**Kick-off memo: robotic pool cleaner**

Owners of private pools up to 15 m long want floor, walls and waterline kept clean without brushing by hand. Our dealers ask for a corded robotic pool cleaner in the middle price band. We plan 20,000 a year.

**What it must do**
- Clean the floor, climb the walls and scrub the waterline, steering itself.
- Travel at 12 m/min or more.
- Filter at least 16 m³/h with clean filters, and hold 2.5 litres of debris, from leaves to fine dust.
- Be emptied at the poolside by one person without tools.

**Limits**
- Standing ready to run: at most 440 mm long, 480 mm wide and 510 mm high.
- At most 10 kg dry, without the cable.
- One person lifts it out full of water: allow for a 200 N upward pull.
- IP68, in pools to 3 m deep, with chlorinated water and full sun.
- A 12 mm test finger must not reach the pump's rotor, from outside or with the filters out.

**What it connects to**
- Our existing poolside box, which holds the timer, radio and stop button. It leaves 24 V at the machine, and 150 W continuous.
- Our 18 m floating cable: a 12 mm foamed sheath over a 7 mm jacket, two 1.5 mm² power cores and a twisted pair for data.

**How we make things**
We are a plastics moulding and assembly shop. Moulds may have slides, but no unscrewing or collapsing cores. Assembly is by hand, with hand tools, simple jigs and one small ultrasonic welder. Metal parts are bought or made outside, so keep them few.

Please come back with a layout, the load cases, and an honest list of what still has to be proved in a tank.

---

## What the wall asks for

On a wall, only friction carries the machine's weight in water. I assume a friction of 0.6 on wet tile. The load cases are:

- **Wall:** thrust × 0.6 must exceed the weight in water.
- **Shallow step, half stranded:** up to the dry weight, 9 kg or 88 N, rests on the rollers.
- **Clogged filters:** I allow 0.1 bar of suction inside the body.
- **Lifting out:** 200 N on the handle.

| Question | Chosen | Rejected | Why it loses |
|---|---|---|---|
| Grip on the wall | Upright propeller, jet leaving through the top | Sealed suction skirt | A skirt that seals also starves the inlet of the flow that carries dirt |
| Weight in water | Foam floats, about 2.4 litres | No floats | 2.4 × 0.9 × 9.81 = 21 N more weight, 24 N in all. This needs 40 N of thrust: twice the flow, eight times the 80 W |
| Steering | One motor a side | One motor for both | It would need a clutch or brake to turn |
| Motor place | One sealed block in the middle | Inside the rollers | Each motor would need its own wet lead and housing |
| Emptying | Lids on top | Door underneath | A full, dripping machine must be turned over |

The propeller turns at 2,800 rpm with 44 mm of pitch. Through its 41 cm² annulus that is 30 m³/h without slip, and about 19 m³/h at 37 % slip. The outlet grille leaves 27 cm² open, so the jet runs at 1.95 m/s and gives 5.3 kg/s × 1.95 = 10.3 N. This allows 6 N of grip against an estimated 3 N of weight in water.

## Four driven rollers from two motors

Four foam rollers, 82 mm across, carry the machine at x ±156. On each side a 24 V gear motor (200 rpm, 0.9 N m) drives gears of 12, 24, 20, 20 and 30 teeth, module 2, to one roller. A toothed track takes the drive on to the other. The ratio is 30/12 = 2.5, so the rollers turn at 80 rpm.

| | Needed | Available |
|---|---|---|
| Stranded on a step | 88 × 0.6 = 53 N; 53 × 0.041 / 2 = 1.1 N m a side, or 2.2 if one side takes it all | 0.9 × 2.5 = 2.25 N m before gear losses; 1.7 × 2.5 = 4.25 N m at peak |
| Floor, under water | (10.3 + 3) × 0.6 = 8 N | 110 N, so the rollers slip first |
| Drive bearing 6801 | 80 N on the pinion, about 170 N at the bearing | Static rating about 900 N |

The gears run in the water, in acetal, which hardly swells. Backlash is 0.4 mm so that sand can pass.

From the middle outward lie the chassis wall (161), gears (165 to 173), a foam ring (175 to 183), the track (184 to 202) and the end caps (215). Going to the 480 mm limit would add about (9 − 1.8 kg of motors) × 50/430 = 0.8 kg, most of the spare mass. I stay at 430.

## Scrubbing between the rollers

A finned PVC brush lies across the middle. Gears from the near pinion turn it at 200 × 12/13 = 185 rpm, the way of the rollers. Its tips run at 0.46 m/s and the foam at 0.34 m/s, so it scrubs rather than rolls. The floor bends each fin by 1.5 mm.

## Dirt in, clean water out

Water enters through two floor nozzles and passes a flap into each filter. It leaves through the cloth toward the pump. The flaps keep the dirt in when the pump stops. Each filter holds about 1.5 litres (42 × 280 × 137 mm, less the raised inlet). It lifts out under a clear lid, and its floor swings open to drop the dirt.

## A roof that suction pulls down

The top bridge spans 310 mm between its cheeks and is 102 mm wide. At 0.1 bar the load is (102 × 310 − π/4 × 76²) × 0.01 = 271 N. The lids also lean on its edges: half the load on each lid's 118 × 304 mm adds 180 N, so up to 630 N in all. That is too much for a 2.5 mm skin. The pump duct therefore ends in a cage that stands 0.3 mm above four ribs of the pump tower. The roof settles on them and the motor block carries its middle. The cage also keeps fingers from the propeller when the filters are out.

## One dry box

All motors and the control board share one block of glass-filled PBT. A flat O-ring joint with ten screws closes it, and each shaft has two lip seals with grease between them. The pump motor's aluminium cap gives its heat to the water.

## Handle that lifts and floats

The handle's heads hold two of the floats, so the top stays up in the water. Each end slides 56 mm between three notches, which moves this lift for trimming. At an end notch the pivot is 28 mm from the middle and the bridge's screws are at ±40 mm. The nearer pair takes 200 × 68/80 = 170 N, or 85 N a screw. Gussets on the bridge and ribs on the shell carry that.

## Materials and processes at 20,000 a year

| Pieces | Material, process | What it asks of the shape |
|---|---|---|
| Chassis, gear keepers, nozzles, filter frames and floors | ABS, moulded | Draft; slides for stubs, windows and hinges |
| Shell, bridge, grille, plates, covers, caps, handle arms | ASA, moulded, for the sun | Walls of 2 to 3 mm |
| Lids | PC, moulded clear | Polished mould |
| Gears, wheels, roller tubes, sliders, latches | Acetal, moulded | Even, cored walls |
| Motor block, propeller | PBT-GF30, moulded | Bearing seats bored afterwards |
| Tracks, cable boot | TPU, moulded | Track endless; boot moulded on the cable |
| Handle grip, brush | ASA and PVC, extruded and sawn | Constant section |
| Flaps | Silicone, die-cut or pressed | Buttoned on |
| Roller foam; floats; cloth | PVA sponge, cut; closed-cell foam, moulded; microfibre, die-cut | Simple outlines |
| Axles, shafts; pump cap | Stainless 316; aluminium 6061 | Sawn or turned outside |

Motors, bearings, seals, O-rings, the M12 connector, pins and screws are bought.

## Cable and leads

A boot moulded on the floating cable is clamped under the bridge and takes the pull. Only the 7 mm inner cable goes on to an M12 socket on the block. The tower's leads have loops, so they can be plugged in with the tower held 80 mm up.

## Building and servicing it

1. Brush and nozzles go into the chassis.
2. The motor block is closed, leak-tested and dropped in.
3. Rollers, axles, gears, wheels and tracks follow.
4. Then shell, side plates and snap-on caps.
5. The bridge is screwed on with its cable; plug, propeller and grille follow.
6. Floats, filters, lids and handle finish it.

The propeller comes out after the grille's two screws and its own. A track comes off once the caps and side plate are removed.

## Check against the brief

| Target | Verdict |
|---|---|
| 440 × 480 × 510 mm | Met: 394 × 430 × 462 |
| 10 kg dry | Not shown: 9 kg is an estimate; the pieces' masses must be summed |
| 12 m/min | Met at rated motor speed: 2π × 0.0305 × 80 = 15 on the track, 21 on the foam |
| 16 m³/h | To be tested; 19 estimated |
| 2.5 litres of debris | Met: about 3 |
| Fine dust | To be tested |
| Walls and waterline | To be tested; 6 N of grip against 3 N with clean filters. Nothing is left below about 13 m³/h, or with 0.3 litres of the machine above water; work out that volume, and add float or thrust if it is more |
| 200 N lift | To be tested; 85 N on a bridge screw before any prying, and at worst 100 N × 72 / 17 / 2 = 210 N on a grip screw |
| 24 V, 150 W | Not shown: (4.2 + 1 + 1) A × 24 V = 149 W at rated load, and under 1 W for the board's logic, leave no room for spread in the motors; to be measured, and the pump's current limited if it is over |
| IP68, 3 m | To be tested at 0.5 bar |
| 12 mm finger | Met: gaps of 8.3 mm in the grille, 9.4 mm in the cage |
| No tools to empty | Met: thumb latches free the lids and the filter floors |
| Existing cable | Met: the boot fits 12 and 7 mm, the socket has four pins for four cores. From the end of a 15 m pool, 3 m deep, all 18 m are used, so the box belongs beside the middle. Its data protocol must be asked for; RS-485 is assumed |
| Moulds and assembly | Met: slides only; the roller bushes are welded in, the rest is screwed, snapped, pressed, glued or moulded on |
| Few metal parts | Met: six made outside (two axles, three shafts, the pump cap) |
| Steers itself | To be tested; one motor a side, gyroscope on the board |
| Chlorine and sun | To be tested; ASA takes the sun, PC only in a UV-stabilised grade; chlorine attacks acetal, so the gears, wheels, roller tubes, sliders and latches need an ageing test or another plastic |
| Middle price | Not costed |

Trade-offs and open points:
- Wall grip has only 3 N in hand, so added metal parts come straight off it.
- Trapped air upsets the trim. The machine must be rocked when it is put in.
- With the handle at its usual end, the rear filter comes out only after the handle is slid across.
- The track's lugs hang 3 mm above a flat floor. Where they touch, they run slower than the foam and scrub.
- The roof may still sag by an estimated 1.5 mm with full filters. The filters' grips have only 1 mm under the lids, so that gap or the roof's stiffness must grow.
- Large mouldings scatter in size, so the brush has end play and the side plates' wheel sockets are slotted.

design.py (build123d, millimetres) builds the pieces and their assembly, and ends with product, the parts list, where each made piece names the folder of its shop programs. Its other words: bodies: what moves as one, the first standing still; joins: how the copies of a body hold; joints: a tree, each at 0 in the pose drawn; after: joints that move first; holds_by: the pair that keeps a setting, or hand, or load; stops: copies that meet at the end of a range; couples: gears, screws, belts and cables; followers: pushed along until they touch; rolls: how it runs on the floor; cables: drawn only; order: each copy with the way it comes from, and how far; show: about six seconds of the product at work; comes_out: pulls right out; along: threaded on before the wire is fixed; limbs: a latch, tab or flap that bends as part of its piece; yearly: how many are made in a year; spec: the ratings, loads, sizes and flows of such a product; drives: what moves each axis. Part 1 of 4:

FILE: design.py
"""X is the way it travels, y runs along the rollers, z is up. The pieces of one side are drawn lying on
their backs: x as before, y the height above the floor, z the distance out from the robot's middle."""

import functools
import math

from build123d import *


# Moulding
WALL = 2.5
BIG_WALL = 3.0  # chassis, shell and lids
DRAFT = 1.0
CORE_DRAFT = 0.6  # bores, stubs and ribs
SHUT_OFF = 4  # lean of the faces on which a mould's halves shut
CORNER_R, BIG_CORNER_R, ROOT_R = 1.2, 1.5, 0.8  # inside corners: half the wall between walls, less at the roots of ribs
SEAT_R = 0.5  # inside corners in which another piece sits
GATE_ROOM = 0.6  # depth of a recess over the next piece's gate scar
PLAY = 0.3  # running clearance between mouldings
SEAM = 0.4  # gap between covers
PILOT, CLEAR, BOSS, WELL_D = 3.1, 4.3, 8.0, 8.6  # for 3.9 mm thread-forming screws
SMALL_PILOT, SMALL_CLEAR, SMALL_BOSS = 2.3, 3.2, 6.4  # for 2.9 mm thread-forming screws
HARD_PILOT = 2.5  # the same screws in polycarbonate and glass-filled PBT
LEAD_IN = 0.6
SLIP = 0.15  # hexagons and flats that are pushed together by hand
CRUSH, CRUSH_AT = 0.1, 3  # crush ribs: how far each is pressed in, and from the middle of a flat

# Distances out from the middle
WALL_OUT = 161  # outside of the chassis
GEAR_IN, GEAR_OUT = 165, 173
RING_IN, RING_OUT = 175, 183
TRACK_IN, TEETH_OUT, TRACK_OUT = 184, 193, 202
FLANGE_OUT = 204.5
RIM_IN = 205.3  # short rims and hooks stop outside the wheels
PLATE_IN, PLATE_OUT = 182.4, 212.5
CAP_OUT = 215

# Running gear
ROLLER_X, ROLLER_H, ROLLER_D = 156, 41, 82
FLANGE_D = 72
AXLE_D, AXLE_SEAT, BAR_CHAMFER = 8, 200, 0.8  # the axles end in sockets of the side plates
SUPPORT_X, SUPPORT_H, WHEEL_D = 52, 26.5, 32
BAND, LUG, TOOTH = 3, 4.5, 3  # track: thickness, outer lugs, inner teeth
TRACK_R, WHEEL_GROOVES = 30.5, 13  # pitch radius on the end wheels
TRACK_SHORT = 1.4  # drawn this far into its wheels: it is 9 mm short, and runs under about 15 N of tension
STUB_D, SHOULDER_D, STUB_OUT = 10, 13, 208
STUB_SEAT, STUB_BOSS, STUB_SLOT = 9.6, 13, 1.2  # the side plate's sockets for the stubs are slotted by this along x
HUB_HEX, HUB_D, RING_SEAT, RING_BORE = 16, 21.8, 49, 45.5
TUBE_IN, TUBE_OUT, TUBE_D, TUBE_BORE, TUBE_RIBS = 4.5, 154.5, 58, 52, 4
SLEEVE_BORE, SLEEVE_RIBS, GUARD_D = 56, 8, 64
BRUSH_D, BRUSH_HALF, BRUSH_HEX, BRUSH_FINS, JOURNAL_D = 48, 155, 8, 8, 14
BRUSH_BITE = 1.5  # the floor bends each fin by this as it passes
BRUSH_H = BRUSH_D / 2 - BRUSH_BITE
BRUSH_PLAY = 0.7  # end play at each side wall, since the chassis' width scatters by as much

# Gears: each pitch radius is its number of teeth
MODULE, BACKLASH = 2, 0.4
PINION_Z, LARGE_Z = 12, 24
IDLER_Z, ROLLER_Z, BRUSH_IDLER_Z, BRUSH_Z = 20, 30, 15, 13
MOTOR_H = 83
LARGE_ANGLE, IDLER_ANGLE = 16, -16  # from the pinion to a large gear, and on to the first idler
BRUSH_ANGLE = -102  # from the other large gear to the first brush idler
KEEPER_SCREW, KEEPER_OUT = (72, 107.2), 179
PLATE_GATE, BRIDGE_GATE, TOWER_GATE = (135, 80), (10, 43), (27.2, 0)
GATE_R = 9.3  # the gears' gates lie outside the shoulders and washers that they run against

# Chassis
FLOOR_H, RIM_H, DECK_H = 17, 100, 121
NOSE_X, NOSE_H, PROW_X = 112.6, 57, 151.7  # the end walls stand, then lean out over the rollers
STEP_IN, STEP_OUT = 80, 101  # where the rim climbs over the gears
TUNNEL_R, TUNNEL_H, SKID_X, SKID_H = 26, 50, 50, 14
TUNNEL_VENT, TUNNEL_VENT_D = (0, TUNNEL_H - 4.5), 6
PLATE_POST, TOP_POST, POST_OUT, TOP_WELL_D = (108, 30), (130, 94.3), 186, 6.2
BRACKET_R, BRACKET_EYE, BRACKET_TOP = 17, HUB_D + 0.4, PROW_X + 3
SHELL_SCREWS = [(sx * 137, y) for sx in (1, -1) for y in (-135, -45, 45, 135)]
FILTER_X, INLET_Y, INLET_W, INLET_L = 80, -42, 24, 164
NOZZLE_SCREWS = [(FILTER_X, INLET_Y + s * 92) for s in (1, -1)]
DRAIN_Y, DRAIN_D, DRAIN_STEM = 105, 42, 5
GUSSET = 14

# Upper body
HULL_X, HULL_Y, HULL_R, HULL_LEAN = 155, 181, 24, 15  # at the rim
SKIRT_H = 114  # lower edge behind the carry slot
BAY_X, BAY_Y = 113, 157  # opening in the shell's floor
DECK_CENTRE, SEAM_R, TRIM_R, TRIM_RISE = (-87.5, -280.5), 486, 506.5, 2.5
TAB = [(0, 154.5, 300), (46, 151.5, 10), (65.5, 181, 0)]  # the side cover's tongue
TRIM_END = [(109, 150), (89.5, 185, 22), (97.5, 201)]
DOME_CENTRE, DOME_R, CROWN = (-209.5, -272.5), 573, 3
ROOF_H, ROOF_R, ROOF_X, ROOF_Y = 113, 135, 51, 141  # the roof is an arc about this height
CHEEK_OUT, CHEEK_R = 155, 130
FOOT_H, FOOT_T, FOOT_OUT, FOOT_SCREW, FOOT_RIB = 134, 3.5, 174, (40, 167), 6.5
GUIDE_SCREW, GUIDE_PEG, GUIDE_BOSS_IN = (41, 184), (41, 192), 141.5
COVER_HOOK, COVER_HOOK_W, COVER_CATCH, COVER_BARB, COVER_KEY = (22, 170), 8, 152.5, 0.8, 10
LAP, LAP_H, LAP_X = 1.5, 3.5, 94  # the side cover laps over a lip of the shell
VENTS, VENT_D = [(-12, 64), (16, 64), (-12, -70), (16, -70)], 3
DUCT_D, DUCT_H, PAD_H, GRILLE_SCREW, GRILLE_SPOKES = 76, 213, 251.5, 50, 12
PAD = [(45, -60, 44), (45, 40, 44), (31, 72, 30), (31, 119, 16), (-20, 119, 16), (-20, 80, 30), (-45, 40, 44), (-45, -60, 44)]
BOOT_AT, BOOT_LEAN, BOOT_D, BOOT_L = (2, 90), 40, 22.6, 45
CABLE_D, INNER_D, BOOT_TIP_D = 12, 7, 18  # over the cable's foamed sheath, its inner jacket and the boot's tip
CLAMP_H, CLAMP_SCREW, BOOT_FLAT, CABLE_ENDS = 242.5, 20, -15.5, (-20, BOOT_L + 4)
LEDGE_X, LEDGE_Y, LEDGE_L, REST_X = 55.5, 76, 115, 62
CAGE_H, CAGE_RING, CAGE_BARS, CAGE_TURN = 184, 4, 20, 45
BODY_FLOAT = [(111, RIM_H + WALL), (165, RIM_H + WALL), (165, 131), (143, 146, 3), (142.5, 175, 5), (120, 189, 5), (111, 187, 3)]
FLOAT_ENDS = [(111, RIM_H + WALL), (165, RIM_H + WALL), (165, 131), (143, 146), (143, 148.5), (111, 160)]  # lower, under the lid's brim
FLOAT_IN, FLOAT_L, FLOAT_SPLIT, FLOAT_SEAT, FLOAT_SCREWS = 112, 284, 134, 117, [(128, 90), (128, -90)]

# Side plate and end caps: half outlines at the face and at the body
SKIN_FACE = [(181, 15, 27), (192, 70, 16), (174, 87, 40), (117, 104.5, 300), (0, 131, 200)]
SKIN_BASE = [(182.5, 13, 27), (194.5, 74.5, 20), (178.5, 90.5, 50), (105, 130.5, 300), (0, 154, 290)]
CREASE_H, ARCH_LEAN, CHAMFER_H, SKIRT_END = 100, 24, 25, 66
ARCH = [(96, 96), (94.5, 108, 6), (72, 134, 8), (0, 158.3, 195)]
CARRY_SLOT = [(85, 100.4, 5.5), (66, 116.5, 25), (0, 134.5, 220)]
CAP_SEAM = [(117.5, 110), (112.5, 83.5, 5), (121, 78.5, 5), (114.5, 45.5, 5), (104.5, 43, 5), (100, 22.4, 2), (150, 17.5, 100)]
CAP_WINDOWS = [(180, 64.5, 4.4, 8), (127, 60.5, 5.5, 9), (174.5, 38, 4.4, 7.5)]
WINDOW_TURN, HOOK, BARB, CATCH_OUT, HOOK_ROOT, HOOK_ROOM = -8, 0.95, 0.7, 207, 213.7, 1.7

# Handle, about its pivot
PIVOT_X, PIVOT_H, SLOT_H, SHOE_L = -28, 221.5, 20, 24
SHIFT = -2 * PIVOT_X
SCALLOP_D, SCALLOP_H = 16, PIVOT_H + 3.5
HANDLE = [(17.6, -17.6, 17), (16.4, 166, 8), (49.5, 213, 14), (32, 238.2, 12), (0, 240.2, 250)]
RIDGE_W, FACET, FACET_H, TOP_FACET = 15, 17, 201, 12.5
HEAD_SCREW, RECESS_D = (34.5, 214.5), 10.5
ARM_IN, HEAD_IN, ARM_OUT, COVER_OUT = 155.8, 88, 166, 181
ARM_SCREW_H, ARM_SCREW_OUT, GRIP_H, GRIP_SCREW, TUBE_END, HEAD_RIB = 70, 159.5, 220, 9, 103, 98.5
HEAD_FLOAT, FLOAT_OUT = [(12.5, 108, 4), (12.5, 168, 8), (27.4, 189, 6), (27.4, 235.5, 5)], 171
NOTCH_W, NOTCH_DEEP, NOTCHES = 7, 3, [(0, 238), (145, 16), (-145, 16)]  # in the arm's rim: degrees from upright, distance from the pivot
JOURNAL, JOURNAL_OUT, JOURNAL_HEX = 10, 166.6, 7
CLICK_T, CLICK_LEAF, CLICK_IN, CLICK_OUT, CLICK_ROOT, CLICK_NUB = 4, 2.4, 9.6, 14.4, -149, -62  # the upright detent's hub, finger and nub
CLICK_R, CLICK_RIB_X = (CLICK_IN + CLICK_OUT) / 2, 2.6
FOLD = [-84, 88]  # the arms come to rest on the side covers
SLIDER_IN, SLIDER_OUT, LEDGE_H, DETENT_X, DETENT, FINGER = 148, 151.8, 200, 10, 1.8, 2.7

# Lids, about their hinges and square to their tops
HINGE_X, HINGE_H, HINGE_YS, LID_SLOPE, LID_OPEN, LATCH_OPEN = 169, 133, (30, 80, -30, -80), 20, 95, 10
KNUCKLE_R, KNUCKLE_W, HEEL, PIN_D, PIN_L = 4.5, 4.4, 7.5, 3, 12
FORK_BORE, KNUCKLE_BORE, FORK_HALF = PIN_D - 0.05, PIN_D + 0.4, 1.5 * KNUCKLE_W + PLAY
LID_FRONT, LID_Y, LID_EDGE, BRIM_H, BRIM_END = -24, 152.1, ROOF_X + 0.2, 10, -72
RECESS, RECESS_H = (26, 64, 8, -87), 39  # for the fingers: length, width, corner radius, place; its floor
BRIM_SCREWS = [(-16, 62), (-16, -62), (-56, 166), (-56, -166)]
LATCH_SCREWS, LATCH_H, LATCH_W, CATCH_H = [(-128, 9), (-128, -9)], 48.5, 30, 58.4

# Filters
FILTER_W, FILTER_L, FILTER_H, FILTER_TOP, FILTER_GRIP, FILTER_WALL = 54, 292, 30, 172, 220, 2.5
FILTER_R, FOOT_IN, TRAY_H, LIP_H = 7, 2.2, FILTER_H + FILTER_WALL, 40  # the frame stands inside the floor's lip
TIE_YS, TIE_H, WINDOW_PITCH = (-67, 0, 67), 74, 67
WINDOW_H, WINDOW_BAR = 54, 6  # the windows reach close under the roof, so that little air stays in the filter
CLOTH, CLOTH_L, CLOTH_H, CLOTH_MID = 0.8, 272, 122, 107
PLATEAU_H, FLAP, FLAP_PEGS = 46, 1.5, [(-15.5, INLET_Y + y) for y in (-72, -24, 24, 72)]
FLAP_OUTLINE = [(x, INLET_Y + y, 3) for x, y in ((14, -85), (14, 85), (-20, 85), (-20, -85))]
FLOOR_PIVOT, LUG_X, LUG_W, EAR_X, EAR_W, EAR_R, FLOOR_OPEN = (-147.5, 44.5), 11, 4.4, 15.7, 4, 3.5, 181.5
THUMB_W, THUMB_CATCH_H, THUMB_BITE, THUMB_OPEN, FILTER_LIFT = 18, 66, 1.5, 5, 500

# Motor block
TUB_X, TUB_Y, TUB_R, TUB_LOW, TUB_TOP, TUB_WALL = 39, 62, 14, 53.5, 120, 3
SIDE_SCREWS, END_SCREWS = [(sx * x, y) for sx in (1, -1) for x, y in ((40, 62), (46, 22), (46, -22), (40, -62))], [(0, 69), (0, -69)]
TUB_SCREWS = SIDE_SCREWS + END_SCREWS
TUB_FLANGE, TOWER_FLANGE, TUB_BOSS = 6, 4, 10.5
TUB_RING, GROOVE_IN, GROOVE_W = 3, 1.5, 4  # cord; its groove begins over the wall
COLLAR_OUT, SPIGOT_D, PORT_RING = 74, 47, 2.5
POD_SCREWS = [(sx * 25, sy * 22) for sx in (1, -1) for sy in (1, -1)]
POD_END, POD_NOSE_D, POD_OUT, POD_FIX = 148.5, 28, 163.6, (7, -17.6)
GEARBOX_OUT, BEARING_IN, SEAL_IN, SEAL_D, SEAL_W = 136, 149.2, 155.4, 22, 4
BEARING_SEAT, BEARING_W = 20.96, 5  # 6801, 21 x 5, pressed in
SHAFT_D, SHAFT_FLAT, SHAFT_IN, SHAFT_COLLAR, SHAFT_BORE_OUT, CHIP_ROOM, BOND = 12, 10, 145, 14.4, 156.5, 2, 0.04
BOARD_W, BOARD_L, BOARD_R, BOARD_T, BOARD_H = 66, 88, 3, 1.6, 62.5
BOARD_SCREWS = [(sx * 28.5, sy * 39.5) for sx in (1, -1) for sy in (1, -1)]
SUPPLY_PLUG, PUMP_PLUG, DRIVE_PLUG_Y = (26, 22), (26, -12), 16
PLINTH_H, TOWER_R, TOWER_H, SOCKET_AT = 134, 34.5, 192.5, (19.5, 42.5)
TOWER_RIBS, TOWER_RIB_R, TOWER_RIB_T, TOWER_RIB_H = 4, 40, 2.8, CAGE_H - PLAY  # each under a bar of the cage
PUMP_D, PUMP_L, PUMP_H, PUMP_PCD, PUMP_PILOT, PUMP_SHAFT, PUMP_END = 60, 88, 182, 49, 19, 8, 231.5
CAP_D, CAP_T, NECK_D, NECK_H, SEAT_D, SEAT_DEPTH = 59, 6, 32, 28.5, 22, 22
PUMP_SEAL_D, PUMP_SEAL_W, SEAL_DEPTH = 24, 7, 14.5  # two seals, on a shoulder over the bearing
CAP_KEY = 45  # degrees from a screw to the hole that keys the cap
HUB_H, BLADES, BLADE_SPAN, BLADE_PITCH = 213.5, 3, 90, 44  # 19 m3/h at 37 % slip, and 10 N of thrust

# Bought gear motor, 36 mm
DRIVE_D, DRIVE_MOTOR, DRIVE_GEAR, DRIVE_CAN, DRIVE_ENC = 36, 35.8, 33, 57, 14
DRIVE_SHAFT, DRIVE_FLAT, DRIVE_CUT, DRIVE_E = 8, 7, 15, 20
DRIVE_BOSS, DRIVE_BH, DRIVE_PCD, DRIVE_DEEP = 22, 2.5, 28, 7

# Bought M12 power connector, IEC 61076-2-111, with an M16 x 1.5 panel thread
SOCKET_D, SOCKET_TAIL, SOCKET_RING, SOCKET_FLANGE, SOCKET_FACE, SOCKET_NUT = 16, 15, 1, 20, 5, 19
SOCKET_FLAT, SOCKET_SQUEEZE = 7, 0.2  # the flat, from its axis, keys it in the panel; the nut squeezes its gasket
MATE_D, MATE_L, PLUG_D, PLUG_BEND, PLUG_ARM = 12, 8, 20, 26, 29

NEAR = Location(Plane.XZ)
HALF_TURN = Rot(0, 0, 180)
FAR = HALF_TURN * NEAR
SIDES = (NEAR, FAR)
ENDS = (Location(), HALF_TURN)
LID = Pos(HINGE_X, 0, HINGE_H) * Rot(0, LID_SLOPE, 0)
CUT, KEEP = Mode.SUBTRACT, Mode.INTERSECT


def tan(degrees):
    return math.tan(math.radians(degrees))


def polar(r, degrees, about=(0, 0)):
    return (about[0] + r * math.cos(math.radians(degrees)), about[1] + r * math.sin(math.radians(degrees)))


def heading(a, b):
    return math.degrees(math.atan2(b[1] - a[1], b[0] - a[0]))


def elbow(a, ra, b, rb, way):
    """The point that lies ra from a and rb from b, left (1) or right (-1) of the line between them."""
    d = math.dist(a, b)
    return polar(ra, heading(a, b) + way * math.degrees(math.acos((ra * ra + d * d - rb * rb) / (2 * ra * d))), a)


def flip(point):
    return (-point[0], *point[1:])


PINION_AT, ROLLER_AT, BRUSH_AT, SUPPORT_AT = (0, MOTOR_H), (ROLLER_X, ROLLER_H), (0, BRUSH_H), (SUPPORT_X, SUPPORT_H)
LARGE_AT = polar(PINION_Z + LARGE_Z, LARGE_ANGLE, PINION_AT)
GUIDE_AT = polar(LARGE_Z + IDLER_Z, IDLER_ANGLE, LARGE_AT)  # the first idler and a guide wheel share a stub
IDLER_AT = elbow(GUIDE_AT, 2 * IDLER_Z, ROLLER_AT, IDLER_Z + ROLLER_Z, 1)
UPPER_AT = polar(LARGE_Z + BRUSH_IDLER_Z, BRUSH_ANGLE, flip(LARGE_AT))  # two idlers, so that the brush turns the way of the rollers
LOWER_AT = elbow(UPPER_AT, 2 * BRUSH_IDLER_Z, BRUSH_AT, BRUSH_IDLER_Z + BRUSH_Z, 1)
WHEEL_STUBS = [GUIDE_AT, flip(GUIDE_AT), SUPPORT_AT, flip(SUPPORT_AT)]


# Sketches and plain features

def outline(corners, inset=0.0, z=0.0):
    """A closed line through corners (x, y, radius), moved inward by inset."""
    points = [Vector(c[0], c[1], z) for c in corners]
    way = math.copysign(1, sum(a.cross(b).Z for a, b in zip(points, points[1:] + points[:1])))
    bends = []
    for k, p in enumerate(points):
        a, b = (p - points[k - 1]).normalized(), (points[(k + 1) % len(points)] - p).normalized()
        turn = math.atan2(a.cross(b).Z, a.dot(b))
        p += Vector(0, 0, way).cross(a + b) * (inset / (1 + a.dot(b)))
        r = max(corners[k][2] - inset * math.copysign(1, turn * way), 0.3) if len(corners[k]) > 2 and corners[k][2] else 0
        leg = r * math.tan(abs(turn) / 2)
        bends.append((p - a * leg, p + (b - a).normalized() * (r / math.cos(turn / 2) - r), p + b * leg) if r else (p,))
    edges = []
    for bend, following in zip(bends, bends[1:] + bends[:1]):
        edges += [Edge.make_three_point_arc(*bend)] if len(bend) > 1 else []
        edges.append(Edge.make_line(bend[-1], following[0]))
    return Wire(edges)


def symmetric(half):
    return [*half, *(flip(c) for c in half[::-1] if c[0])]


def oblong(w, h, r=0, x=0, y=0):
    return [(x + sx * w / 2, y + sy * h / 2, r) for sx, sy in ((1, -1), (1, 1), (-1, 1), (-1, -1))]


def hexagon(flats):
    return [polar(flats / math.sqrt(3), 60 * k) for k in range(6)]


def blend(*wires):
    return Solid.make_loft(list(wires), ruled=True)


def prism(corners, z0, z1, draft=0.0, inset=0.0):
    """The outline at z0, drawn to z1 and narrowing by the draft."""
    if not draft:
        return Solid.extrude(Face(outline(corners, inset, z0)), (0, 0, z1 - z0))
    return blend(outline(corners, inset, z0), outline(corners, inset + abs(z1 - z0) * tan(draft), z1))


def across(corners, y0, y1, inset=0.0):
    """An outline in x and z, drawn along y."""
    return NEAR * prism(corners, -y1, -y0, 0, inset)


def along(corners, x0, x1, draft=0.0):
    """An outline in y and z, drawn along x."""
    return Location(Plane.YZ) * prism(corners, x0, x1, draft)


def block(x0, x1, y0, y1, z0, z1):
    return Solid.make_box(x1 - x0, y1 - y0, z1 - z0, Plane((x0, y0, z0)))


def turned(*profile):
    """A profile (radius, z, corner radius) turned about z."""
    return Solid.revolve(NEAR * Face(outline(profile)), 360, Axis.Z)


def peg(d, z0, z1, draft=CORE_DRAFT):
    """A round boss or bore, d across at z0 and narrowing toward z1."""
    return turned((0, z0), (d / 2, z0), (d / 2 - abs(z1 - z0) * tan(draft), z1), (0, z1))


def lead_in(d, z, way, size=LEAD_IN):
    """The chamfer at the mouth z of a bore that runs up (1) or down (-1) from there."""
    return turned((0, z), (d / 2 + size, z), (d / 2 - size, z + 2 * way * size), (0, z + 2 * way * size))


def drum(centre, *profile):
    """A profile (radius, -y) turned about an axis along y through centre (x, z)."""
    return NEAR * Pos(*centre) * Rot(0, 0, -90) * turned(*profile)


def rib(corners, thick, root, tip, draft=CORE_DRAFT):
    """A rib with its outline in x and z, thick at the height root and thinner at the height tip."""
    thin = thick - 2 * abs(tip - root) * tan(draft)
    return across(corners, -thick, thick) & along([(thick / 2, root), (thin / 2, tip), (-thin / 2, tip), (-thick / 2, root)], -400, 400)


def cross_rib(corners, thick, root, tip, draft=CORE_DRAFT):
    """The same with its outline in y and z."""
    return Rot(0, 0, 90) * rib(corners, thick, root, tip, draft)


def rounded(room, radius, where):
    """A room with those of its edges rounded whose middles lie where asked."""
    return room.solid().fillet(radius, [edge for edge in room.edges() if where(edge.position_at(0.5))])


def in_lid(shape):
    return LID.inverse() * shape


# The skin

@functools.cache
def hull(inset=0.0):
    """The upper body: its ends lean out, its sides stand at the draft."""
    return blend(*(outline(oblong(2 * (HULL_X + (z - RIM_H) * tan(HULL_LEAN)), 2 * (HULL_Y + (z - RIM_H) * tan(DRAFT)), HULL_R), inset, z) for z in (90, 215)))


def deck(r):
    return drum(DECK_CENTRE, (0, -210), (r, -210), (r, 210), (0, 210))


def seam_line(lift=0.0):
    """All that lies under the seam round the body."""
    peak, end = polar(SEAM_R + lift, 71.6, DECK_CENTRE), polar(SEAM_R + lift, 57, DECK_CENTRE)
    half = [(end[0], 80), end, (*polar((SEAM_R + lift) / math.cos(math.radians(7.3)), 64.3, DECK_CENTRE), SEAM_R - 3), peak]
    return across(symmetric(half + [(x, z + lift, r) for x, z, r in TAB[1::-1]]), -210, 210)


def roof(inset=0.0):
    top = ROOF_R - inset
    return drum((0, ROOF_H), (0, -160), (CHEEK_R - 1.8 - inset, -160), (top, -ROOF_Y, 20), (top + CROWN + 0.8, 0, 1100), (top, ROOF_Y, 20), (CHEEK_R - 1.8 - inset, 160), (0, 160))


def dome(inset=0.0):
    """A lid's crown, in the lid's own frame."""
    top = DOME_R - inset
    return in_lid(drum(DOME_CENTRE, (400, -160), (top - 0.5, -160), (top + CROWN + 0.8, 0, 1100), (top - 0.5, 160), (400, 160)))


def lid_plan(inset=0.0):
    """A lid's skirt and its leaning flanks."""
    plan = [(LID_FRONT, -LID_Y, 22), (LID_FRONT, LID_Y, 22), (-190, LID_Y), (-190, -LID_Y)]
    return blend(outline(plan, inset, 5), outline(plan, inset + 0.28, 33), outline(plan, inset * 1.1 + 16, 68))


def trim_plan(inset=0.0):
    return blend(*(outline([(x, -y, HULL_R), (x, y, HULL_R), (-120, y), (-120, -y)], inset, z) for x, y, z in ((-4.3, 182.6, -6), (-8.3, 181.8, 38))))


def trim_top(inset=0.0):
    edge, top = TRIM_R - inset, TRIM_R + TRIM_RISE - inset
    return in_lid(drum(DECK_CENTRE, (400, -186), (edge - 0.3, -186), (top, -150), (top, 150), (edge - 0.3, 186), (400, 186)))


def shelf(inset=0.0):
    """All that lies under a side cover's shelf, which is scooped for the handle."""
    outer = [(110, 120), (110, 187.5), (59.5, 204.3, 20), (46, 202.4, 20), (36, 199.3, 20), (0, 198, 300)]
    inner = [(110, 120), (110, 191.5), (66, 209.5, 20), (52, 206.5, 20), (40, 203.8, 20), (0, 203.2, 300)]
    return blend(outline(symmetric(inner), inset, CHEEK_OUT - 1), outline(symmetric(outer), inset, 184))


def side_skin(inset=0.0):
    return blend(outline(symmetric(SKIN_BASE), inset, 181), outline(symmetric(SKIN_FACE), inset, CAP_OUT))


def plate_chamfer(wall):
    low = CHAMFER_H + wall * 1.4
    return along([(low + 5, PLATE_OUT + 5), (low - 25, PLATE_OUT - 25), (low - 25, PLATE_OUT + 5)], -220, 220)


@functools.cache
def plate_body(wall=0.0):
    """The side plate as one solid, or with wall its hollow."""
    face, scoop = PLATE_OUT - wall, wall / math.cos(math.radians(ARCH_LEAN))
    with BuildPart() as body:
        add(side_skin(CAP_OUT - PLATE_OUT + 0.2 + wall) & block(-220, 220, 0, 200, 181, face))
        if not wall:
            fillet(body.faces().sort_by(Axis.Z)[-1].edges(), 2.5)
        add(prism(symmetric(ARCH), 181, face, 2, wall))
        leaning = along([(CREASE_H - 20, PLATE_OUT + 20 * tan(ARCH_LEAN) - scoop), (CREASE_H + 60, PLATE_OUT - 60 * tan(ARCH_LEAN) - scoop), (CREASE_H + 60, 230), (CREASE_H - 20, 230)], -120, 120)
        add(leaning & prism(oblong(190, 80, 9, y=CREASE_H + 39.5), 213, 183, 2, -wall), mode=CUT)
        add(plate_chamfer(wall), mode=CUT)
    return body.part


def skirt_gap():
    return along([(-20, 150), (SKIRT_END + (RIM_IN - 150) * tan(SHUT_OFF), 150), (SKIRT_END, RIM_IN), (-20, RIM_IN)], -260, 260)


def stub_slot(at, d, z0, z1, draft=CORE_DRAFT):
    """It holds a stub's end up and down, and leaves it free along x."""
    return prism(oblong(d + STUB_SLOT, d, d / 2 - 0.05, *at), z0, z1, draft)


def window_places():
    return [(Pos(x, y) * Rot(0, 0, WINDOW_TURN), w, h) for x, y, w, h in CAP_WINDOWS]


PLATE_WELLS = [(ROLLER_AT, RIM_IN, WELL_D, CLEAR), (PLATE_POST, POST_OUT, WELL_D, CLEAR), (TOP_POST, POST_OUT, TOP_WELL_D, SMALL_CLEAR)]


def make_side_plate():
    behind_face = lambda p: p.Z > PLATE_OUT - WALL - 0.1 and (p.Y < 30 or (p.Y > 40 and abs(p.X) > 100))
    under_arch = lambda p: p.Y > 140 and p.Z > 185
    with BuildPart() as plate:
        add(plate_body())
        add(rounded(plate_body(WALL), CORNER_R, lambda p: behind_face(p) or under_arch(p)), mode=CUT)
        add(block(-220, 220, -10, 200, 170, PLATE_IN), mode=CUT)
        add(skirt_gap(), mode=CUT)  # the wheels and the track come out below
        add(prism(symmetric(CARRY_SLOT), 216, 190, DRAFT, -0.2), mode=CUT)
        for s in (1, -1):  # air vents beside the arch
            add(prism([(s * x, y) for x, y in ((82.5, 124.5), (86.5, 124.5), (88, 138), (71, 138))], 182, 200, -DRAFT), mode=CUT)
        add([stub_slot(at, STUB_BOSS, PLATE_OUT - 2, RIM_IN + 0.2) - plate_chamfer(0.5) for at in WHEEL_STUBS])  # sockets for the stubs
        fillet(plate.edges(Select.NEW).filter_by(lambda e: e.center().Y > CHAMFER_H + 30), CORNER_R)
        add([stub_slot(at, STUB_SEAT, RIM_IN, PLATE_OUT - WALL) - plate_chamfer(0.8) for at in WHEEL_STUBS], mode=CUT)
        for at, seat, well, clear in PLATE_WELLS:  # screw wells under the caps
            with Locations(at, flip(at)):
                add(peg(1.45 * well, PLATE_OUT - 2, min(seat, AXLE_SEAT)))
                if at == ROLLER_AT:  # these carry the axles
                    fillet(plate.edges(Select.NEW), CORNER_R)
                add([peg(well, PLATE_OUT + 0.01, seat + WALL), lead_in(well, PLATE_OUT, -1), peg(clear, 180, 210, 0)], mode=CUT)
        with Locations(ROLLER_AT, flip(ROLLER_AT)):  # sockets for the axles
            add([peg(AXLE_D + 0.15, AXLE_SEAT, RIM_IN), lead_in(AXLE_D + 0.15, AXLE_SEAT, 1)], mode=CUT)
        add([Pos(*at) * peg(ROLLER_D + 3, PLATE_IN, RING_OUT + 1, 0) for at in (ROLLER_AT, flip(ROLLER_AT))], mode=CUT)  # room for the climbing rings
        catches = [place * prism(oblong(w + 6.5, h + 4.6, 1.5, x=HOOK / 2 + 0.3), PLATE_OUT - 2, CATCH_OUT, DRAFT) for place, w, h in window_places()]
        holes = [place * prism(oblong(3.4, h + 0.6, 0.4, x=w / 2 + 1.5), 206, 214, -CORE_DRAFT) for place, w, h in window_places()]
        wells = [place * prism(oblong(w + 0.4, h + 0.6, 0.4, x=0.5), 209.2, 214, -CORE_DRAFT) for place, w, h in window_places()]
        for features, mode in ((catches, Mode.ADD), (holes, CUT), (wells, CUT)):  # for the caps' hooks
            add(features + [f.mirror(Plane.YZ) for f in features], mode=mode)
    return plate.part


def cap_relief():
    """A cap's rim wraps the nose, and runs out aslant along the top."""
    under = PLATE_OUT + 0.05
    slant = Rot(90, 0, 0) * prism([(60, 150), (198, 150), (CAP_SEAM[0][0] + 2, under), (60, under)], -200, 20)
    return [slant, along([(-20, 150), (32 + (under - 150) * tan(SHUT_OFF), 150), (32, under), (-20, under)], 60, 260), skirt_gap()]


def make_end_cap_right():
    with BuildPart() as cap:
        add(side_skin() & block(90, 220, 0, 200, PLATE_IN, 220))
        fillet(cap.faces().sort_by(Axis.Z)[-1].edges().filter_by(lambda e: e.center().X > 91), 2)
        add(rounded(side_skin(CAP_OUT - PLATE_OUT) & block(80, 220, 0, 200, 170, PLATE_OUT + 0.05), CORNER_R, lambda p: p.Z > PLATE_OUT and p.X > 81), mode=CUT)
        for room in cap_relief():
            add(room, mode=CUT)
        add(prism([*CAP_SEAM, (215, 17.5), (215, 140), (CAP_SEAM[0][0], 140)], 170, 216), mode=KEEP)
        for place, w, h in window_places():
            add(place * prism(oblong(w, h, 0.8), CAP_OUT, 210, SHUT_OFF), mode=CUT)
            add(place * prism(oblong(3.4, h + 1, 0.8, x=w / 2 + 1.1), PLATE_OUT, HOOK_ROOT, DRAFT), mode=CUT)  # a pocket round its root lengthens the hook
            hook = [(-0.1, CAP_OUT - 1), (-0.17, CATCH_OUT - 0.1), (-BARB, CATCH_OUT - 0.1), (-BARB, CATCH_OUT - 0.4), (0.1, RIM_IN), (HOOK - 0.3, RIM_IN), (HOOK, CAP_OUT - 1)]
            add(place * Pos(w / 2, 0) * rib(hook, h - HOOK_ROOM, CAP_OUT, RIM_IN, SHUT_OFF))  # snap hook beside its window: 0.5 of catch, 1.5 % of strain
        add(Pos(*PLATE_GATE) * peg(9, PLATE_OUT + 0.05, PLATE_OUT + 0.05 + GATE_ROOM, 45), mode=CUT)
        for at, _, well, _ in PLATE_WELLS[1:]:  # spigots enter the plate's screw wells before the hooks touch, and keep them engaged
            r, tip = (well - SLIP) / 2, PLATE_OUT - 5
            with Locations(at):
                add(turned((r, PLATE_OUT + 1), (r - 0.06, tip + LEAD_IN), (r - LEAD_IN, tip), (r - 1.4, tip), (r - 1.5, PLATE_OUT + 1)))
            fillet(cap.edges(Select.NEW), SEAT_R)
    return cap.part


def make_end_cap_left():
    with BuildPart() as cap:
        add(make_end_cap_right())
        mirror(about=Plane.YZ, mode=Mode.REPLACE)
    return cap.part


def rim_line(lift=0.0):
    """All that lies under the chassis' rim."""
    return symmetric([(200, 60), (200, RIM_H + lift), (STEP_OUT + lift * 0.4, RIM_H + lift), (STEP_IN + lift * 0.4, DECK_H + lift)])


def lap(play=0.0):
    """The lip along the seam under a side cover."""
    return (hull(LAP - play) & seam_line(LAP_H + 6 * play)) & block(-LAP_X - 6 * play, LAP_X + 6 * play, -200, 200, 140, 200)


def make_body_shell():
    lug = [(157.4, 114), (*polar(KNUCKLE_R * 1.1, -40, (HINGE_X, HINGE_H)), 4), (HINGE_X + KNUCKLE_R, HINGE_H + KNUCKLE_R, 4), (HINGE_X - 2.2, HINGE_H + KNUCKLE_R, 3), (164.6, 135), (163, 135)]
    under = across(rim_line(), -200, 200) & prism(oblong(400, 2 * HULL_Y - 4.6), DECK_H + 1, 80, -CORE_DRAFT, -0.2)
    with BuildPart() as shell:
        add(hull() & seam_line())
        add(lap())
        add(rounded(hull(BIG_WALL) - across(rim_line(WALL), -200, 200), BIG_CORNER_R, lambda p: p.Z < DECK_H + WALL + 1), mode=CUT)
        add(rounded(under, CORNER_R, lambda p: p.Z > RIM_H + 1), mode=CUT)
        add(block(-200, 200, -200, 200, 80, RIM_H), mode=CUT)
        add(across(symmetric([(98, RIM_H - 1), (83, SKIRT_H)]), -200, 200), mode=CUT)
        with Locations(*SHELL_SCREWS):
            add(peg(CLEAR, 95, 105, 0), mode=CUT)
        with GridLocations(2 * FOOT_SCREW[0], 2 * FOOT_SCREW[1], 2, 2):  # bosses for the bridge
            add(peg(BOSS, DECK_H + 1, FOOT_H))
            for s in (1, -1):  # two ribs tie each one to the side wall
                add(Pos(s * (BOSS / 2 - 0.7), 0) * cross_rib(symmetric([(13, DECK_H + 1), (13, FOOT_H - 0.3)]), 2.2, DECK_H, FOOT_H))
            add(peg(PILOT, FOOT_H, DECK_H + 1.5), mode=CUT)
        add(prism(oblong(2 * BAY_X, 2 * BAY_Y, 6), 95, FOOT_H + 1, -CORE_DRAFT), mode=CUT)
        for end in ENDS:  # float bosses and hinge forks
            add([end * Pos(*at) * peg(BOSS, RIM_H + 1, FLOAT_SEAT) for at in FLOAT_SCREWS])
            add([end * Pos(*at) * peg(PILOT + 0.1, FLOAT_SEAT, RIM_H + 3.5) for at in FLOAT_SCREWS], mode=CUT)
            for y in HINGE_YS:
                add([end * Pos(0, y + s * (KNUCKLE_W + PLAY)) * rib(lug, KNUCKLE_W, HINGE_H + KNUCKLE_R, 111) for s in (1, -1)])
                add(end * NEAR * Pos(HINGE_X, HINGE_H) * peg(FORK_BORE, -y - 8, -y + 8, 0), mode=CUT)
    return shell.part


def cover_outline():
    peak = polar(SEAM_R, 71.6, DECK_CENTRE)
    return symmetric([(x, z, r) for x, z, r in TAB[:2]] + [peak, (*polar(SEAM_R + 0.3, 69.5, DECK_CENTRE), 400), polar(SEAM_R, 67.5, DECK_CENTRE), TRIM_END[1], TRIM_END[2], (97.5, 230)])


def make_side_cover():
    """It laps over the shell's lip; two hooks snap it to the bridge's cheek, and a key between them keeps it from riding up."""
    face, (x, h) = NEAR.inverse(), COVER_HOOK
    hook = [(h, 180.5), (h + 0.3, COVER_CATCH), (h + 0.2 - COVER_BARB, COVER_CATCH), (h + 0.2 - COVER_BARB, COVER_CATCH - 0.8), (h + 1, COVER_CATCH - 4), (h + 2.3, COVER_CATCH - 4), (h + 2.6, 180.5)]
    pad = [(h + 1, 180.5), (h + 1, 178.9), (TAB[0][1] + LAP_H + 1, 179.2), (TAB[0][1] + LAP_H + 1, 180.5)]
    key = symmetric([(COVER_KEY / 2 + 0.3, 180.5), (COVER_KEY / 2, COVER_CATCH - 1), (COVER_KEY / 2 - 1.5, COVER_CATCH - 5)])
    with BuildPart() as cover:
        add(face * hull() & shelf())
        add(rounded(face * hull(WALL) & Pos(0, 0, -0.5) * shelf(WALL), CORNER_R, lambda p: p.Z > 178 and p.Y > 185 and abs(p.X) < 100), mode=CUT)
        add(prism(cover_outline(), CHEEK_OUT + 0.05, 185, CORE_DRAFT, SEAM - 0.25), mode=KEEP)
        add(face * lap(0.05), mode=CUT)
        with Locations((x, 0), (-x, 0)):
            add(cross_rib(hook, COVER_HOOK_W, 181, COVER_CATCH - 5))
            add(along(pad, -COVER_HOOK_W / 2 - 1, COVER_HOOK_W / 2 + 1))
        add(Pos(0, h) * cross_rib(key, 2, 181, COVER_CATCH - 6))
    return cover.part


def cheek_room():
    """The room between the bridge's two cheeks."""
    return prism(oblong(300, 2 * CHEEK_OUT - 6.2), 256, 125, -0.5)


DUCT_R = (DUCT_D + 0.9) / 2
DUCT_FOOT_R = DUCT_R - (PAD_H + 1 - DUCT_H) * tan(CORE_DRAFT)
CAGE_R = DUCT_FOOT_R - (DUCT_H - CAGE_H - CAGE_RING) * tan(SHUT_OFF)


def duct_bore():
    """Under the duct it narrows along the cage's bars to their ring."""
    return turned((0, PAD_H + 1), (DUCT_R, PAD_H + 1), (DUCT_FOOT_R, DUCT_H), (CAGE_R, CAGE_H + CAGE_RING), (0, CAGE_H + CAGE_RING))


def duct_and_cage():
    """The pump's duct."""
    bar = [(TOWER_R + 1.5, PAD_H - 1), (TOWER_R + 1.5, CAGE_H), (41, CAGE_H), (43.5, PAD_H - 1)]
    r, under = DUCT_D / 2 + WALL, PAD_H - WALL
    with BuildPart() as duct:
        add(peg(2 * r, PAD_H - 1, DUCT_H))
        with PolarLocations(0, CAGE_BARS, CAGE_TURN):
            add(rib(bar, 3.2, PAD_H, CAGE_H, 0.5))
        fillet(duct.edges(Select.NEW).filter_by(lambda e: e.bounding_box().size.Z > 20), ROOT_R)
        add(turned((0, PAD_H - 1.5), (r + 2, PAD_H - 1.5), (r + 2, under + 0.05), (r - 0.1, under + 0.05, BIG_CORNER_R), (r - 0.1, under - 2), (0, under - 2)))  # the radius at its root
    return duct.part


def make_top_bridge():
    cheek = symmetric([(52, FOOT_H), (52, 170), (90, 188), (94, 197.4), (71, 208.5, 6), (ROOF_X, 229), (ROOF_X, 260)])
    gusset = [(FOOT_H + 1, CHEEK_OUT - 1), (FOOT_H + 38, CHEEK_OUT - 1), (FOOT_H + 38, CHEEK_OUT + 1), (FOOT_H + FOOT_T + 1, FOOT_OUT), (FOOT_H + 1, FOOT_OUT)]
    foot = [(FOOT_H, CHEEK_OUT - 1), (FOOT_H, FOOT_OUT), (FOOT_H + FOOT_T, FOOT_OUT), (FOOT_H + FOOT_T, CHEEK_OUT, BIG_CORNER_R), (FOOT_H + FOOT_T + 2, CHEEK_OUT), (FOOT_H + FOOT_T + 2, CHEEK_OUT - 1)]
    with BuildPart() as bridge:
        add(roof() & block(-ROOF_X, ROOF_X, -CHEEK_OUT, CHEEK_OUT, 200, 270))
        add(prism(PAD, 238, PAD_H, 3))  # flat seat of the grille and the cable boot
        add([roof(WALL), rounded(prism(PAD, 238, PAD_H - WALL, 3, WALL), CORNER_R, lambda p: p.Z > PAD_H - WALL - 1)], mode=CUT)
        add(roof() & (across(cheek, -CHEEK_OUT, CHEEK_OUT) - cheek_room()))
        add([side * along(foot, -52, 52) for side in SIDES])  # feet, with a gusset each side of each screw
        add([side * Pos(sx * FOOT_SCREW[0] + s * FOOT_RIB, 0) * cross_rib(gusset, 2.4, CHEEK_OUT - 2, FOOT_OUT + 1) for side in SIDES for sx in (1, -1) for s in (1, -1)])
        fillet(bridge.edges(Select.NEW).filter_by(lambda e: e.length > 5), ROOT_R)
        for sy in (1, -1):  # ledges carry the lids against the suction and close the gap
            strip = (Pos(0, sy * LEDGE_Y) * prism(oblong(LEDGE_X - 48, LEDGE_L, x=(LEDGE_X + 48) / 2), 225, 245)) - LID * dome(BIG_WALL + 2.3)
            ledge = (strip & LID * dome(BIG_WALL + 0.1)) + (strip & block(0, ROOF_X, -150, 150, 200, 270) & roof(1))
            add([end * ledge for end in ENDS])
        for side in SIDES:
            add([side * (prism(oblong(3, 24, x=x, y=204), CHEEK_OUT - 1, CHEEK_OUT + 8, DRAFT) & shelf(WALL + 0.15)) for x in (REST_X, -REST_X)])  # under the folded handle
            add(side * prism(oblong(SHIFT + SHOE_L, SLOT_H, 9.8, y=PIVOT_H), 150, 156), mode=CUT)
            add([side * Pos(x, SCALLOP_H) * peg(SCALLOP_D, 150, 156, 0) for x in (PIVOT_X, 0, -PIVOT_X)], mode=CUT)  # mark the three settings
            add([side * Pos(*at) * peg(d, 150, 156, 0) for one, d in ((GUIDE_SCREW, CLEAR), (GUIDE_PEG, SMALL_CLEAR)) for at in (one, flip(one))], mode=CUT)
            add([side * prism(oblong(COVER_HOOK_W + 1, 4, 0.5, x, h + 2.2), 150, 156) for x, h in (COVER_HOOK, flip(COVER_HOOK))], mode=CUT)  # for the side cover's hooks and key
            add(side * prism(oblong(2, COVER_KEY + 0.25, y=COVER_HOOK[1]), 150, 156), mode=CUT)
        with GridLocations(2 * FOOT_SCREW[0], 2 * FOOT_SCREW[1], 2, 2):
            add(peg(CLEAR, 130, 140, 0), mode=CUT)
        add([Pos(sx * (ROOF_X - 1.25), sy * 144.5) * prism(oblong(2.4, 17), 240, 205, CORE_DRAFT) & roof(1) for sx in (1, -1) for sy in (1, -1)])  # webs close the corners beside the lids
        fillet(bridge.edges(Select.NEW).filter_by(lambda e: e.bounding_box().size.Z > 20), SEAT_R)
        add(duct_and_cage())
        add([duct_bore(), lead_in(2 * DUCT_R, PAD_H, -1)], mode=CUT)
        add(turned((TOWER_R - 0.4, CAGE_H + CAGE_RING), (CAGE_R, CAGE_H + CAGE_RING), (CAGE_R - 0.1, CAGE_H), (TOWER_R + 0.6, CAGE_H), (TOWER_R - 0.35, CAGE_H + 1.5)))  # its ring centres the pump tower
        with Locations(*VENTS):  # the air under the roof leaves here
            add(peg(VENT_D, 240, 255, 0), mode=CUT)
        with Locations((0, GRILLE_SCREW), (0, -GRILLE_SCREW)):
            add(peg(SMALL_BOSS, PAD_H - 1, PAD_H - 10))
            add(peg(SMALL_PILOT, PAD_H, PAD_H - 8.5, 0), mode=CUT)
        with BuildSketch(Plane.XY.offset(PAD_H)), Locations(BOOT_AT):  # grips the slanted boot
            Ellipse((BOOT_D / 2 - 0.2) / math.cos(math.radians(BOOT_LEAN)), BOOT_D / 2 - 0.2)
        extrude(amount=-WALL, mode=CUT)
        with Locations(BOOT_AT), Locations((0, CLAMP_SCREW), (0, -CLAMP_SCREW)):
            add(peg(SMALL_CLEAR, PAD_H - WALL, PAD_H, 0), mode=CUT)
    return bridge.part


def lid_body(wall=0.0, radius=0.0):
    crown = lid_plan(wall) & dome(wall)
    with BuildPart() as body:
        add(rounded(crown, radius, lambda p: p.Z > BRIM_H + 15 and p.X > -170) if radius else crown)
        add(rounded(prism(oblong(*RECESS), RECESS_H - wall, 70, -3, -wall), BIG_CORNER_R + wall, lambda p: p.Z < RECESS_H + 1), mode=CUT)  # the fingers lift the lid here while the thumb presses the latch
        if radius:
            fillet(body.edges(Select.NEW), radius)
    return body.part


def make_lid():
    with BuildPart() as lid:
        add(lid_body())
        add(prism([(-9.6, -178.8, 21), (-9.6, 178.8, 21), (BRIM_END, 178.8), (BRIM_END, -178.8)], BRIM_H, BRIM_H + WALL))  # brim under the trim
        fillet(lid.edges(Select.NEW).filter_by_position(Axis.Z, BRIM_H + 2, BRIM_H + 3), SEAT_R)
        add(Pos(0, 0, -0.01) * lid_body(BIG_WALL, BIG_CORNER_R), mode=CUT)
        add(block(-220, 0, -200, 200, 0, BRIM_H), mode=CUT)
        add(in_lid(block(-100, LID_EDGE, -200, 200, 100, 300)), mode=CUT)
        add(prism(oblong(8.5, LATCH_W + 5, x=-140.5), 60, 39, CORE_DRAFT) & dome(1))  # a pocket round the latch keeps the water from passing
        add([prism(oblong(30, LATCH_W + 0.6, x=-153.4), 58, 38, -CORE_DRAFT), prism(oblong(30, LATCH_W + 0.8, x=-140), LATCH_H + 0.1, 38, -CORE_DRAFT)], mode=CUT)
        add(prism(oblong(30, LATCH_W + 0.6, x=-155.5), 57, 70, -DRAFT), mode=CUT)
        with Locations(*BRIM_SCREWS):
            add(peg(SMALL_CLEAR, 5, 15, 0), mode=CUT)
        with Locations(*LATCH_SCREWS):
            add(peg(SMALL_BOSS, 57.7, LATCH_H))
            add(peg(HARD_PILOT, LATCH_H, LATCH_H + 8, 0), mode=CUT)
    return lid.part


def heel_angle():
    """Where the heel points when the lid is shut, so that it meets the shell at the lid's full travel."""
    reach = (HINGE_X - HULL_X - (HINGE_H - RIM_H) * tan(HULL_LEAN)) * math.cos(math.radians(HULL_LEAN))
    return -180 - HULL_LEAN + math.degrees(math.acos(reach / HEEL)) + LID_OPEN + LID_SLOPE


def trim_gap():
    """The room of the side covers, between the ends of the two trims."""
    return in_lid(across([(0, TRIM_END[0][1]), *TRIM_END, (TRIM_END[2][0], 260), (0, 260)], -210, 210))


def make_lid_trim():
    heel = polar(HEEL, heel_angle())
    knuckle = [(-7.4, 16), (-6, 0.8), (-4.2, 0.8), (-4.2, -4.3, 3.6), (*polar(4.4, -75), 2), heel, (heel[0] - 0.05, heel[1] + 2), (4.4, 3.5, 3)]
    with BuildPart() as trim:
        add(trim_plan() & trim_top())
        fillet(trim.edges().filter_by(lambda e: e.center().Z > 15 and e.center().X > -118 and (abs(e.center().Y) > 170 or e.center().X > -20) and e.bounding_box().min.Z > 15), 2)
        add(rounded(Pos(0, 0, -0.01) * trim_plan(WALL) & trim_top(WALL), CORNER_R, lambda p: p.Z > 15 and p.X > -110 and (abs(p.Y) > 170 or p.X > -20)), mode=CUT)
        add(prism(oblong(102.4, 2 * LID_Y + 3.4, 23.7, x=LID_FRONT - 49.5), BRIM_H + WALL, 40, -0.5) & block(BRIM_END, 0, -200, 200, 0, 50) & trim_top(1))  # screwed down on the lid's brim
        add(lid_plan(-SEAM), mode=CUT)
        add(in_lid(deck(SEAM_R + 0.05)), mode=CUT)
        add(trim_gap(), mode=CUT)
        with Locations(*BRIM_SCREWS):
            add(peg(SMALL_BOSS - 0.3, BRIM_H + WALL, 35, -CORE_DRAFT))
        add([Pos(*at) * peg(SMALL_PILOT + 0.1, BRIM_H, 40, 0.5) & trim_top(WALL) for at in BRIM_SCREWS], mode=CUT)
        add(block(-120, 0, -180, 180, 20, 40) - trim_top(), mode=CUT)
        with Locations(*[(0, y) for y in HINGE_YS]):  # knuckles with their heels
            add(rib(knuckle, KNUCKLE_W, -5, 17))
        add(NEAR * peg(KNUCKLE_BORE, -100, 100, 0), mode=CUT)
    return trim.part

def handle_facets(inset=0.0):
    ridge = oblong(RIDGE_W, 300 + RIDGE_W, RIDGE_W / 2 - 0.05, y=150)
    top = COVER_OUT - inset
    facets = blend(outline(ridge, 0, top), outline(ridge, -18 / tan(FACET), top - 18))
    return facets - along([(FACET_H - 20, top + 20 * tan(TOP_FACET)), (FACET_H + 60, top - 60 * tan(TOP_FACET)), (400, top - 60 * tan(TOP_FACET)), (400, 200), (FACET_H - 20, 200)], -90, 90)


def make_handle_cover():
    with BuildPart() as cover:
        add(prism(symmetric(HANDLE), ARM_OUT, COVER_OUT + 1, 2) & handle_facets())
        add(rounded(prism(symmetric(HANDLE), ARM_OUT - 1, COVER_OUT, 2, 2.2) & handle_facets(WALL), ROOT_R, lambda p: p.Z > COVER_OUT - 6 and abs(p.X) > 12 and p.Y < 160), mode=CUT)
        with Locations(HEAD_SCREW, flip(HEAD_SCREW)):  # deep screw wells
            add(peg(RECESS_D + 3.5, 174, TUBE_END))
            add([peg(RECESS_D + 0.1, 180, TUBE_END + WALL), peg(CLEAR, 100, 110, 0)], mode=CUT)
        with Locations((0, ARM_SCREW_H)):
            add(peg(BOSS, COVER_OUT - 2, ARM_SCREW_OUT + WALL))
            add(peg(PILOT + 0.1, ARM_SCREW_OUT + WALL, COVER_OUT - 3), mode=CUT)
        add(handle_facets() + block(-60, 60, -30, 250, 90, 165), mode=KEEP)
    return cover.part


def arm_flank(wall=0.0):
    """The arm stays slim as far as it passes the bridge when it folds."""
    flank = [(-30, 180), (-30, ARM_IN), (108, ARM_IN, 30), (138, 146, 30), (156, 146, 20), (195, HEAD_IN, 8), (260, HEAD_IN), (260, 180)]
    return Location(Plane.YZ) * prism(flank, -60, 60, 0, wall)


def arm_body(wall=0.0):
    return prism(symmetric(HANDLE), ARM_OUT + bool(wall), 86, DRAFT, 0.4 + wall) & arm_flank(wall)


def arm_notches():
    notch = rounded(prism(oblong(NOTCH_W, 10), ARM_OUT + 1, ARM_OUT - NOTCH_DEEP, SHUT_OFF), ROOT_R, lambda p: p.Z < ARM_OUT - NOTCH_DEEP + 0.1)
    return [Rot(0, 0, turn) * Pos(0, reach) * notch for turn, reach in NOTCHES]


def grip_section():
    return symmetric([(9, -15, 5), (19, 3, 6), (14, 14, 6)])


def make_handle_arm():
    with BuildPart() as arm:
        add(arm_body())
        add(rounded(arm_body(WALL), CORNER_R, lambda p: 145 < p.Z < ARM_OUT - 1 and p.Y < 110), mode=CUT)
        add(arm_notches(), mode=CUT)  # the arm floods and drains at its foot, and its air leaves at the crown
        add([prism(oblong(2, 70, x=x, y=210), HEAD_IN + 1, HEAD_RIB, DRAFT) & arm_body(1) for x in (-15.5, 0, 15.5)])  # ribs behind the grip
        with Locations(HEAD_SCREW, flip(HEAD_SCREW)):
            add(peg(BOSS, HEAD_IN + 1, TUBE_END))
            add(peg(PILOT + 0.1, TUBE_END, HEAD_IN + WALL), mode=CUT)
        with Locations((GRIP_SCREW, GRIP_H + 2), (-GRIP_SCREW, GRIP_H + 2)):
            add(peg(CLEAR, 85, 95, 0), mode=CUT)
        with Locations((5, GRIP_H - 7), (-5, GRIP_H + 8)):  # the grip floods and drains
            add(peg(CLEAR, 85, 95, 0), mode=CUT)
        with Locations((0, ARM_SCREW_H)):  # screw well
            add(peg(12.6, ARM_IN + 1, ARM_SCREW_OUT + WALL))
            add([peg(WELL_D, 150, ARM_SCREW_OUT), peg(CLEAR, 150, 165, 0)], mode=CUT)
        add(peg(15.4, ARM_IN + 1, JOURNAL_OUT - 1.6))  # pivot hub
        add(peg(JOURNAL + PLAY, 150, 170, 0), mode=CUT)
        with Locations((CLICK_RIB_X, -CLICK_R), (-CLICK_RIB_X, -CLICK_R)):  # the upright detent's nub rests between these
            add(rib(symmetric([(1.2, ARM_IN + 1), (1.1, JOURNAL_OUT - 0.2, 1)]), 5.4, ARM_IN, JOURNAL_OUT))
    return arm.part


def make_handle_grip():
    with BuildPart() as grip:
        with BuildSketch(Plane.XY.offset(-HEAD_IN)):
            add(Face(outline(grip_section())))
            add(Face(outline(grip_section(), 2)), mode=CUT)
            with Locations((0, 2)):  # web and screw ports
                Rectangle(34, 1.6)
                with GridLocations(2 * GRIP_SCREW, 0, 2, 1):
                    Circle(3.6)
                    Circle(PILOT / 2, mode=CUT)
        extrude(amount=2 * HEAD_IN)
    return grip.part


# Small pieces of the top and the handle

def make_outlet_grille():
    bore = DUCT_D / 2 - 2.2
    with BuildPart() as grille:
        add(prism(symmetric([(0, -62, 9), (42, -23, 40), (42, 23, 40), (0, 62, 9)]), 0, 2))
        add(peg(DUCT_D + 0.3, 0.5, -7))
        fillet(grille.edges(Select.NEW), ROOT_R)
        add(peg(2 * bore, 2, -7, -CORE_DRAFT), mode=CUT)
        for r in (8, 17, 26.5):  # rings and spokes keep fingers out and straighten the jet
            add(turned((r - 1, 2), (r + 1, 2), (r + 0.8, -7), (r - 0.8, -7)))
        with PolarLocations(0, GRILLE_SPOKES):
            add(rib([(7.6, -7), (bore + 1, -7), (bore + 1, 2), (7.6, 2)], 2, 2, -7, DRAFT))
        add(peg(15, 2, 0, 0))
        fillet(grille.edges(Select.NEW).filter_by_position(Axis.Z, -0.1, 0.1), ROOT_R)
        add([end * Pos(*BRIDGE_GATE) * peg(8, 0, GATE_ROOM, 30) for end in ENDS], mode=CUT)
        with Locations((0, GRILLE_SCREW), (0, -GRILLE_SCREW)):
            add(peg(SMALL_CLEAR, -1, 3, 0), mode=CUT)
    return grille.part


BOOT = Pos(*BOOT_AT, PAD_H - WALL / 2) * Rot(0, -BOOT_LEAN, 0)


def boot_level(z0, z1, x0=-100):
    return BOOT.inverse() * block(x0, 100, 0, 200, z0, z1)


def make_cable_boot():
    """Moulded onto the cable's jacket and bonded to it, so that its flange takes the pull to the bridge."""
    with BuildPart() as boot:
        add(turned((0, -25), (BOOT_D / 2, -25), (BOOT_D / 2, 10), (BOOT_TIP_D / 2, BOOT_L, 1.5), (0, BOOT_L)))
        add(peg(32, -25, 20, 0) & boot_level(CLAMP_H - 0.6, PAD_H - WALL, BOOT_FLAT))  # flange under the bridge, with a flat that clears the seat's wall
        add(boot_level(200, CLAMP_H - 0.6), mode=CUT)
        add(make_supply_cable(), mode=CUT)
    return boot.part


def make_cable_clamp():
    """A fork that goes round the cable and holds the boot's flange up under the bridge."""
    with BuildPart() as clamp:
        add(prism([(-6, -26, 5), (6, -26, 5), (24, -9, 3), (24, 9, 3), (6, 26, 5), (-6, 26, 5), (-14, 0, 20)], -3, 0))
        add(prism(oblong(40, 10, 4.9, x=19.5), -4, 1), mode=CUT)
        with Locations((0, CLAMP_SCREW), (0, -CLAMP_SCREW)):
            add(peg(SMALL_BOSS, -1, PAD_H - WALL - CLAMP_H))
            add(peg(SMALL_PILOT, -4, 10, 0), mode=CUT)
    return clamp.part


def float_plan(z):
    """The room at that height between a filter and the shell's end."""
    x, y = HULL_X + (z - RIM_H) * tan(HULL_LEAN) - BIG_WALL - 1, HULL_Y + (z - RIM_H) * tan(DRAFT) - BIG_WALL - 1
    return [(x, -y, HULL_R - BIG_WALL), (x, y, HULL_R - BIG_WALL), (FLOAT_IN, y, 4), (FLOAT_IN, -y, 4)]


def make_body_float():
    """With the handle's floats, two of them leave the robot under 3 N heavy in the water."""
    middle = oblong(80, FLOAT_L, x=142)
    with BuildPart() as foam:
        add(across(BODY_FLOAT, -150, 150) & prism(middle, RIM_H, 195, DRAFT, -1))
        add(across(FLOAT_ENDS, -HULL_Y, HULL_Y))
        add(blend(outline(float_plan(RIM_H), 0.6, RIM_H), outline(float_plan(FLOAT_SPLIT), 0, FLOAT_SPLIT), outline(float_plan(FLOAT_SPLIT), 1, 195)), mode=KEEP)
        with Locations(*FLOAT_SCREWS):
            add([peg(BOSS + 0.4, RIM_H, FLOAT_SEAT + 1), peg(16, FLOAT_SEAT + 0.5, 195, -DRAFT)], mode=CUT)
        with Locations(*[at for at in SHELL_SCREWS if at[0] > 0]):
            add(prism(oblong(10, 22, 4.5), RIM_H, RIM_H + 7, 2), mode=CUT)
    return foam.part


def detent_vee(play=0.0):
    """The slider's nub, or with play its notch: the flanks rise at 50 degrees."""
    tip = DETENT + 0.7
    return [(-(tip + 1) / tan(50) - play, 1), (0, -tip, 1.2), ((tip + 1) / tan(50) + play, 1)]
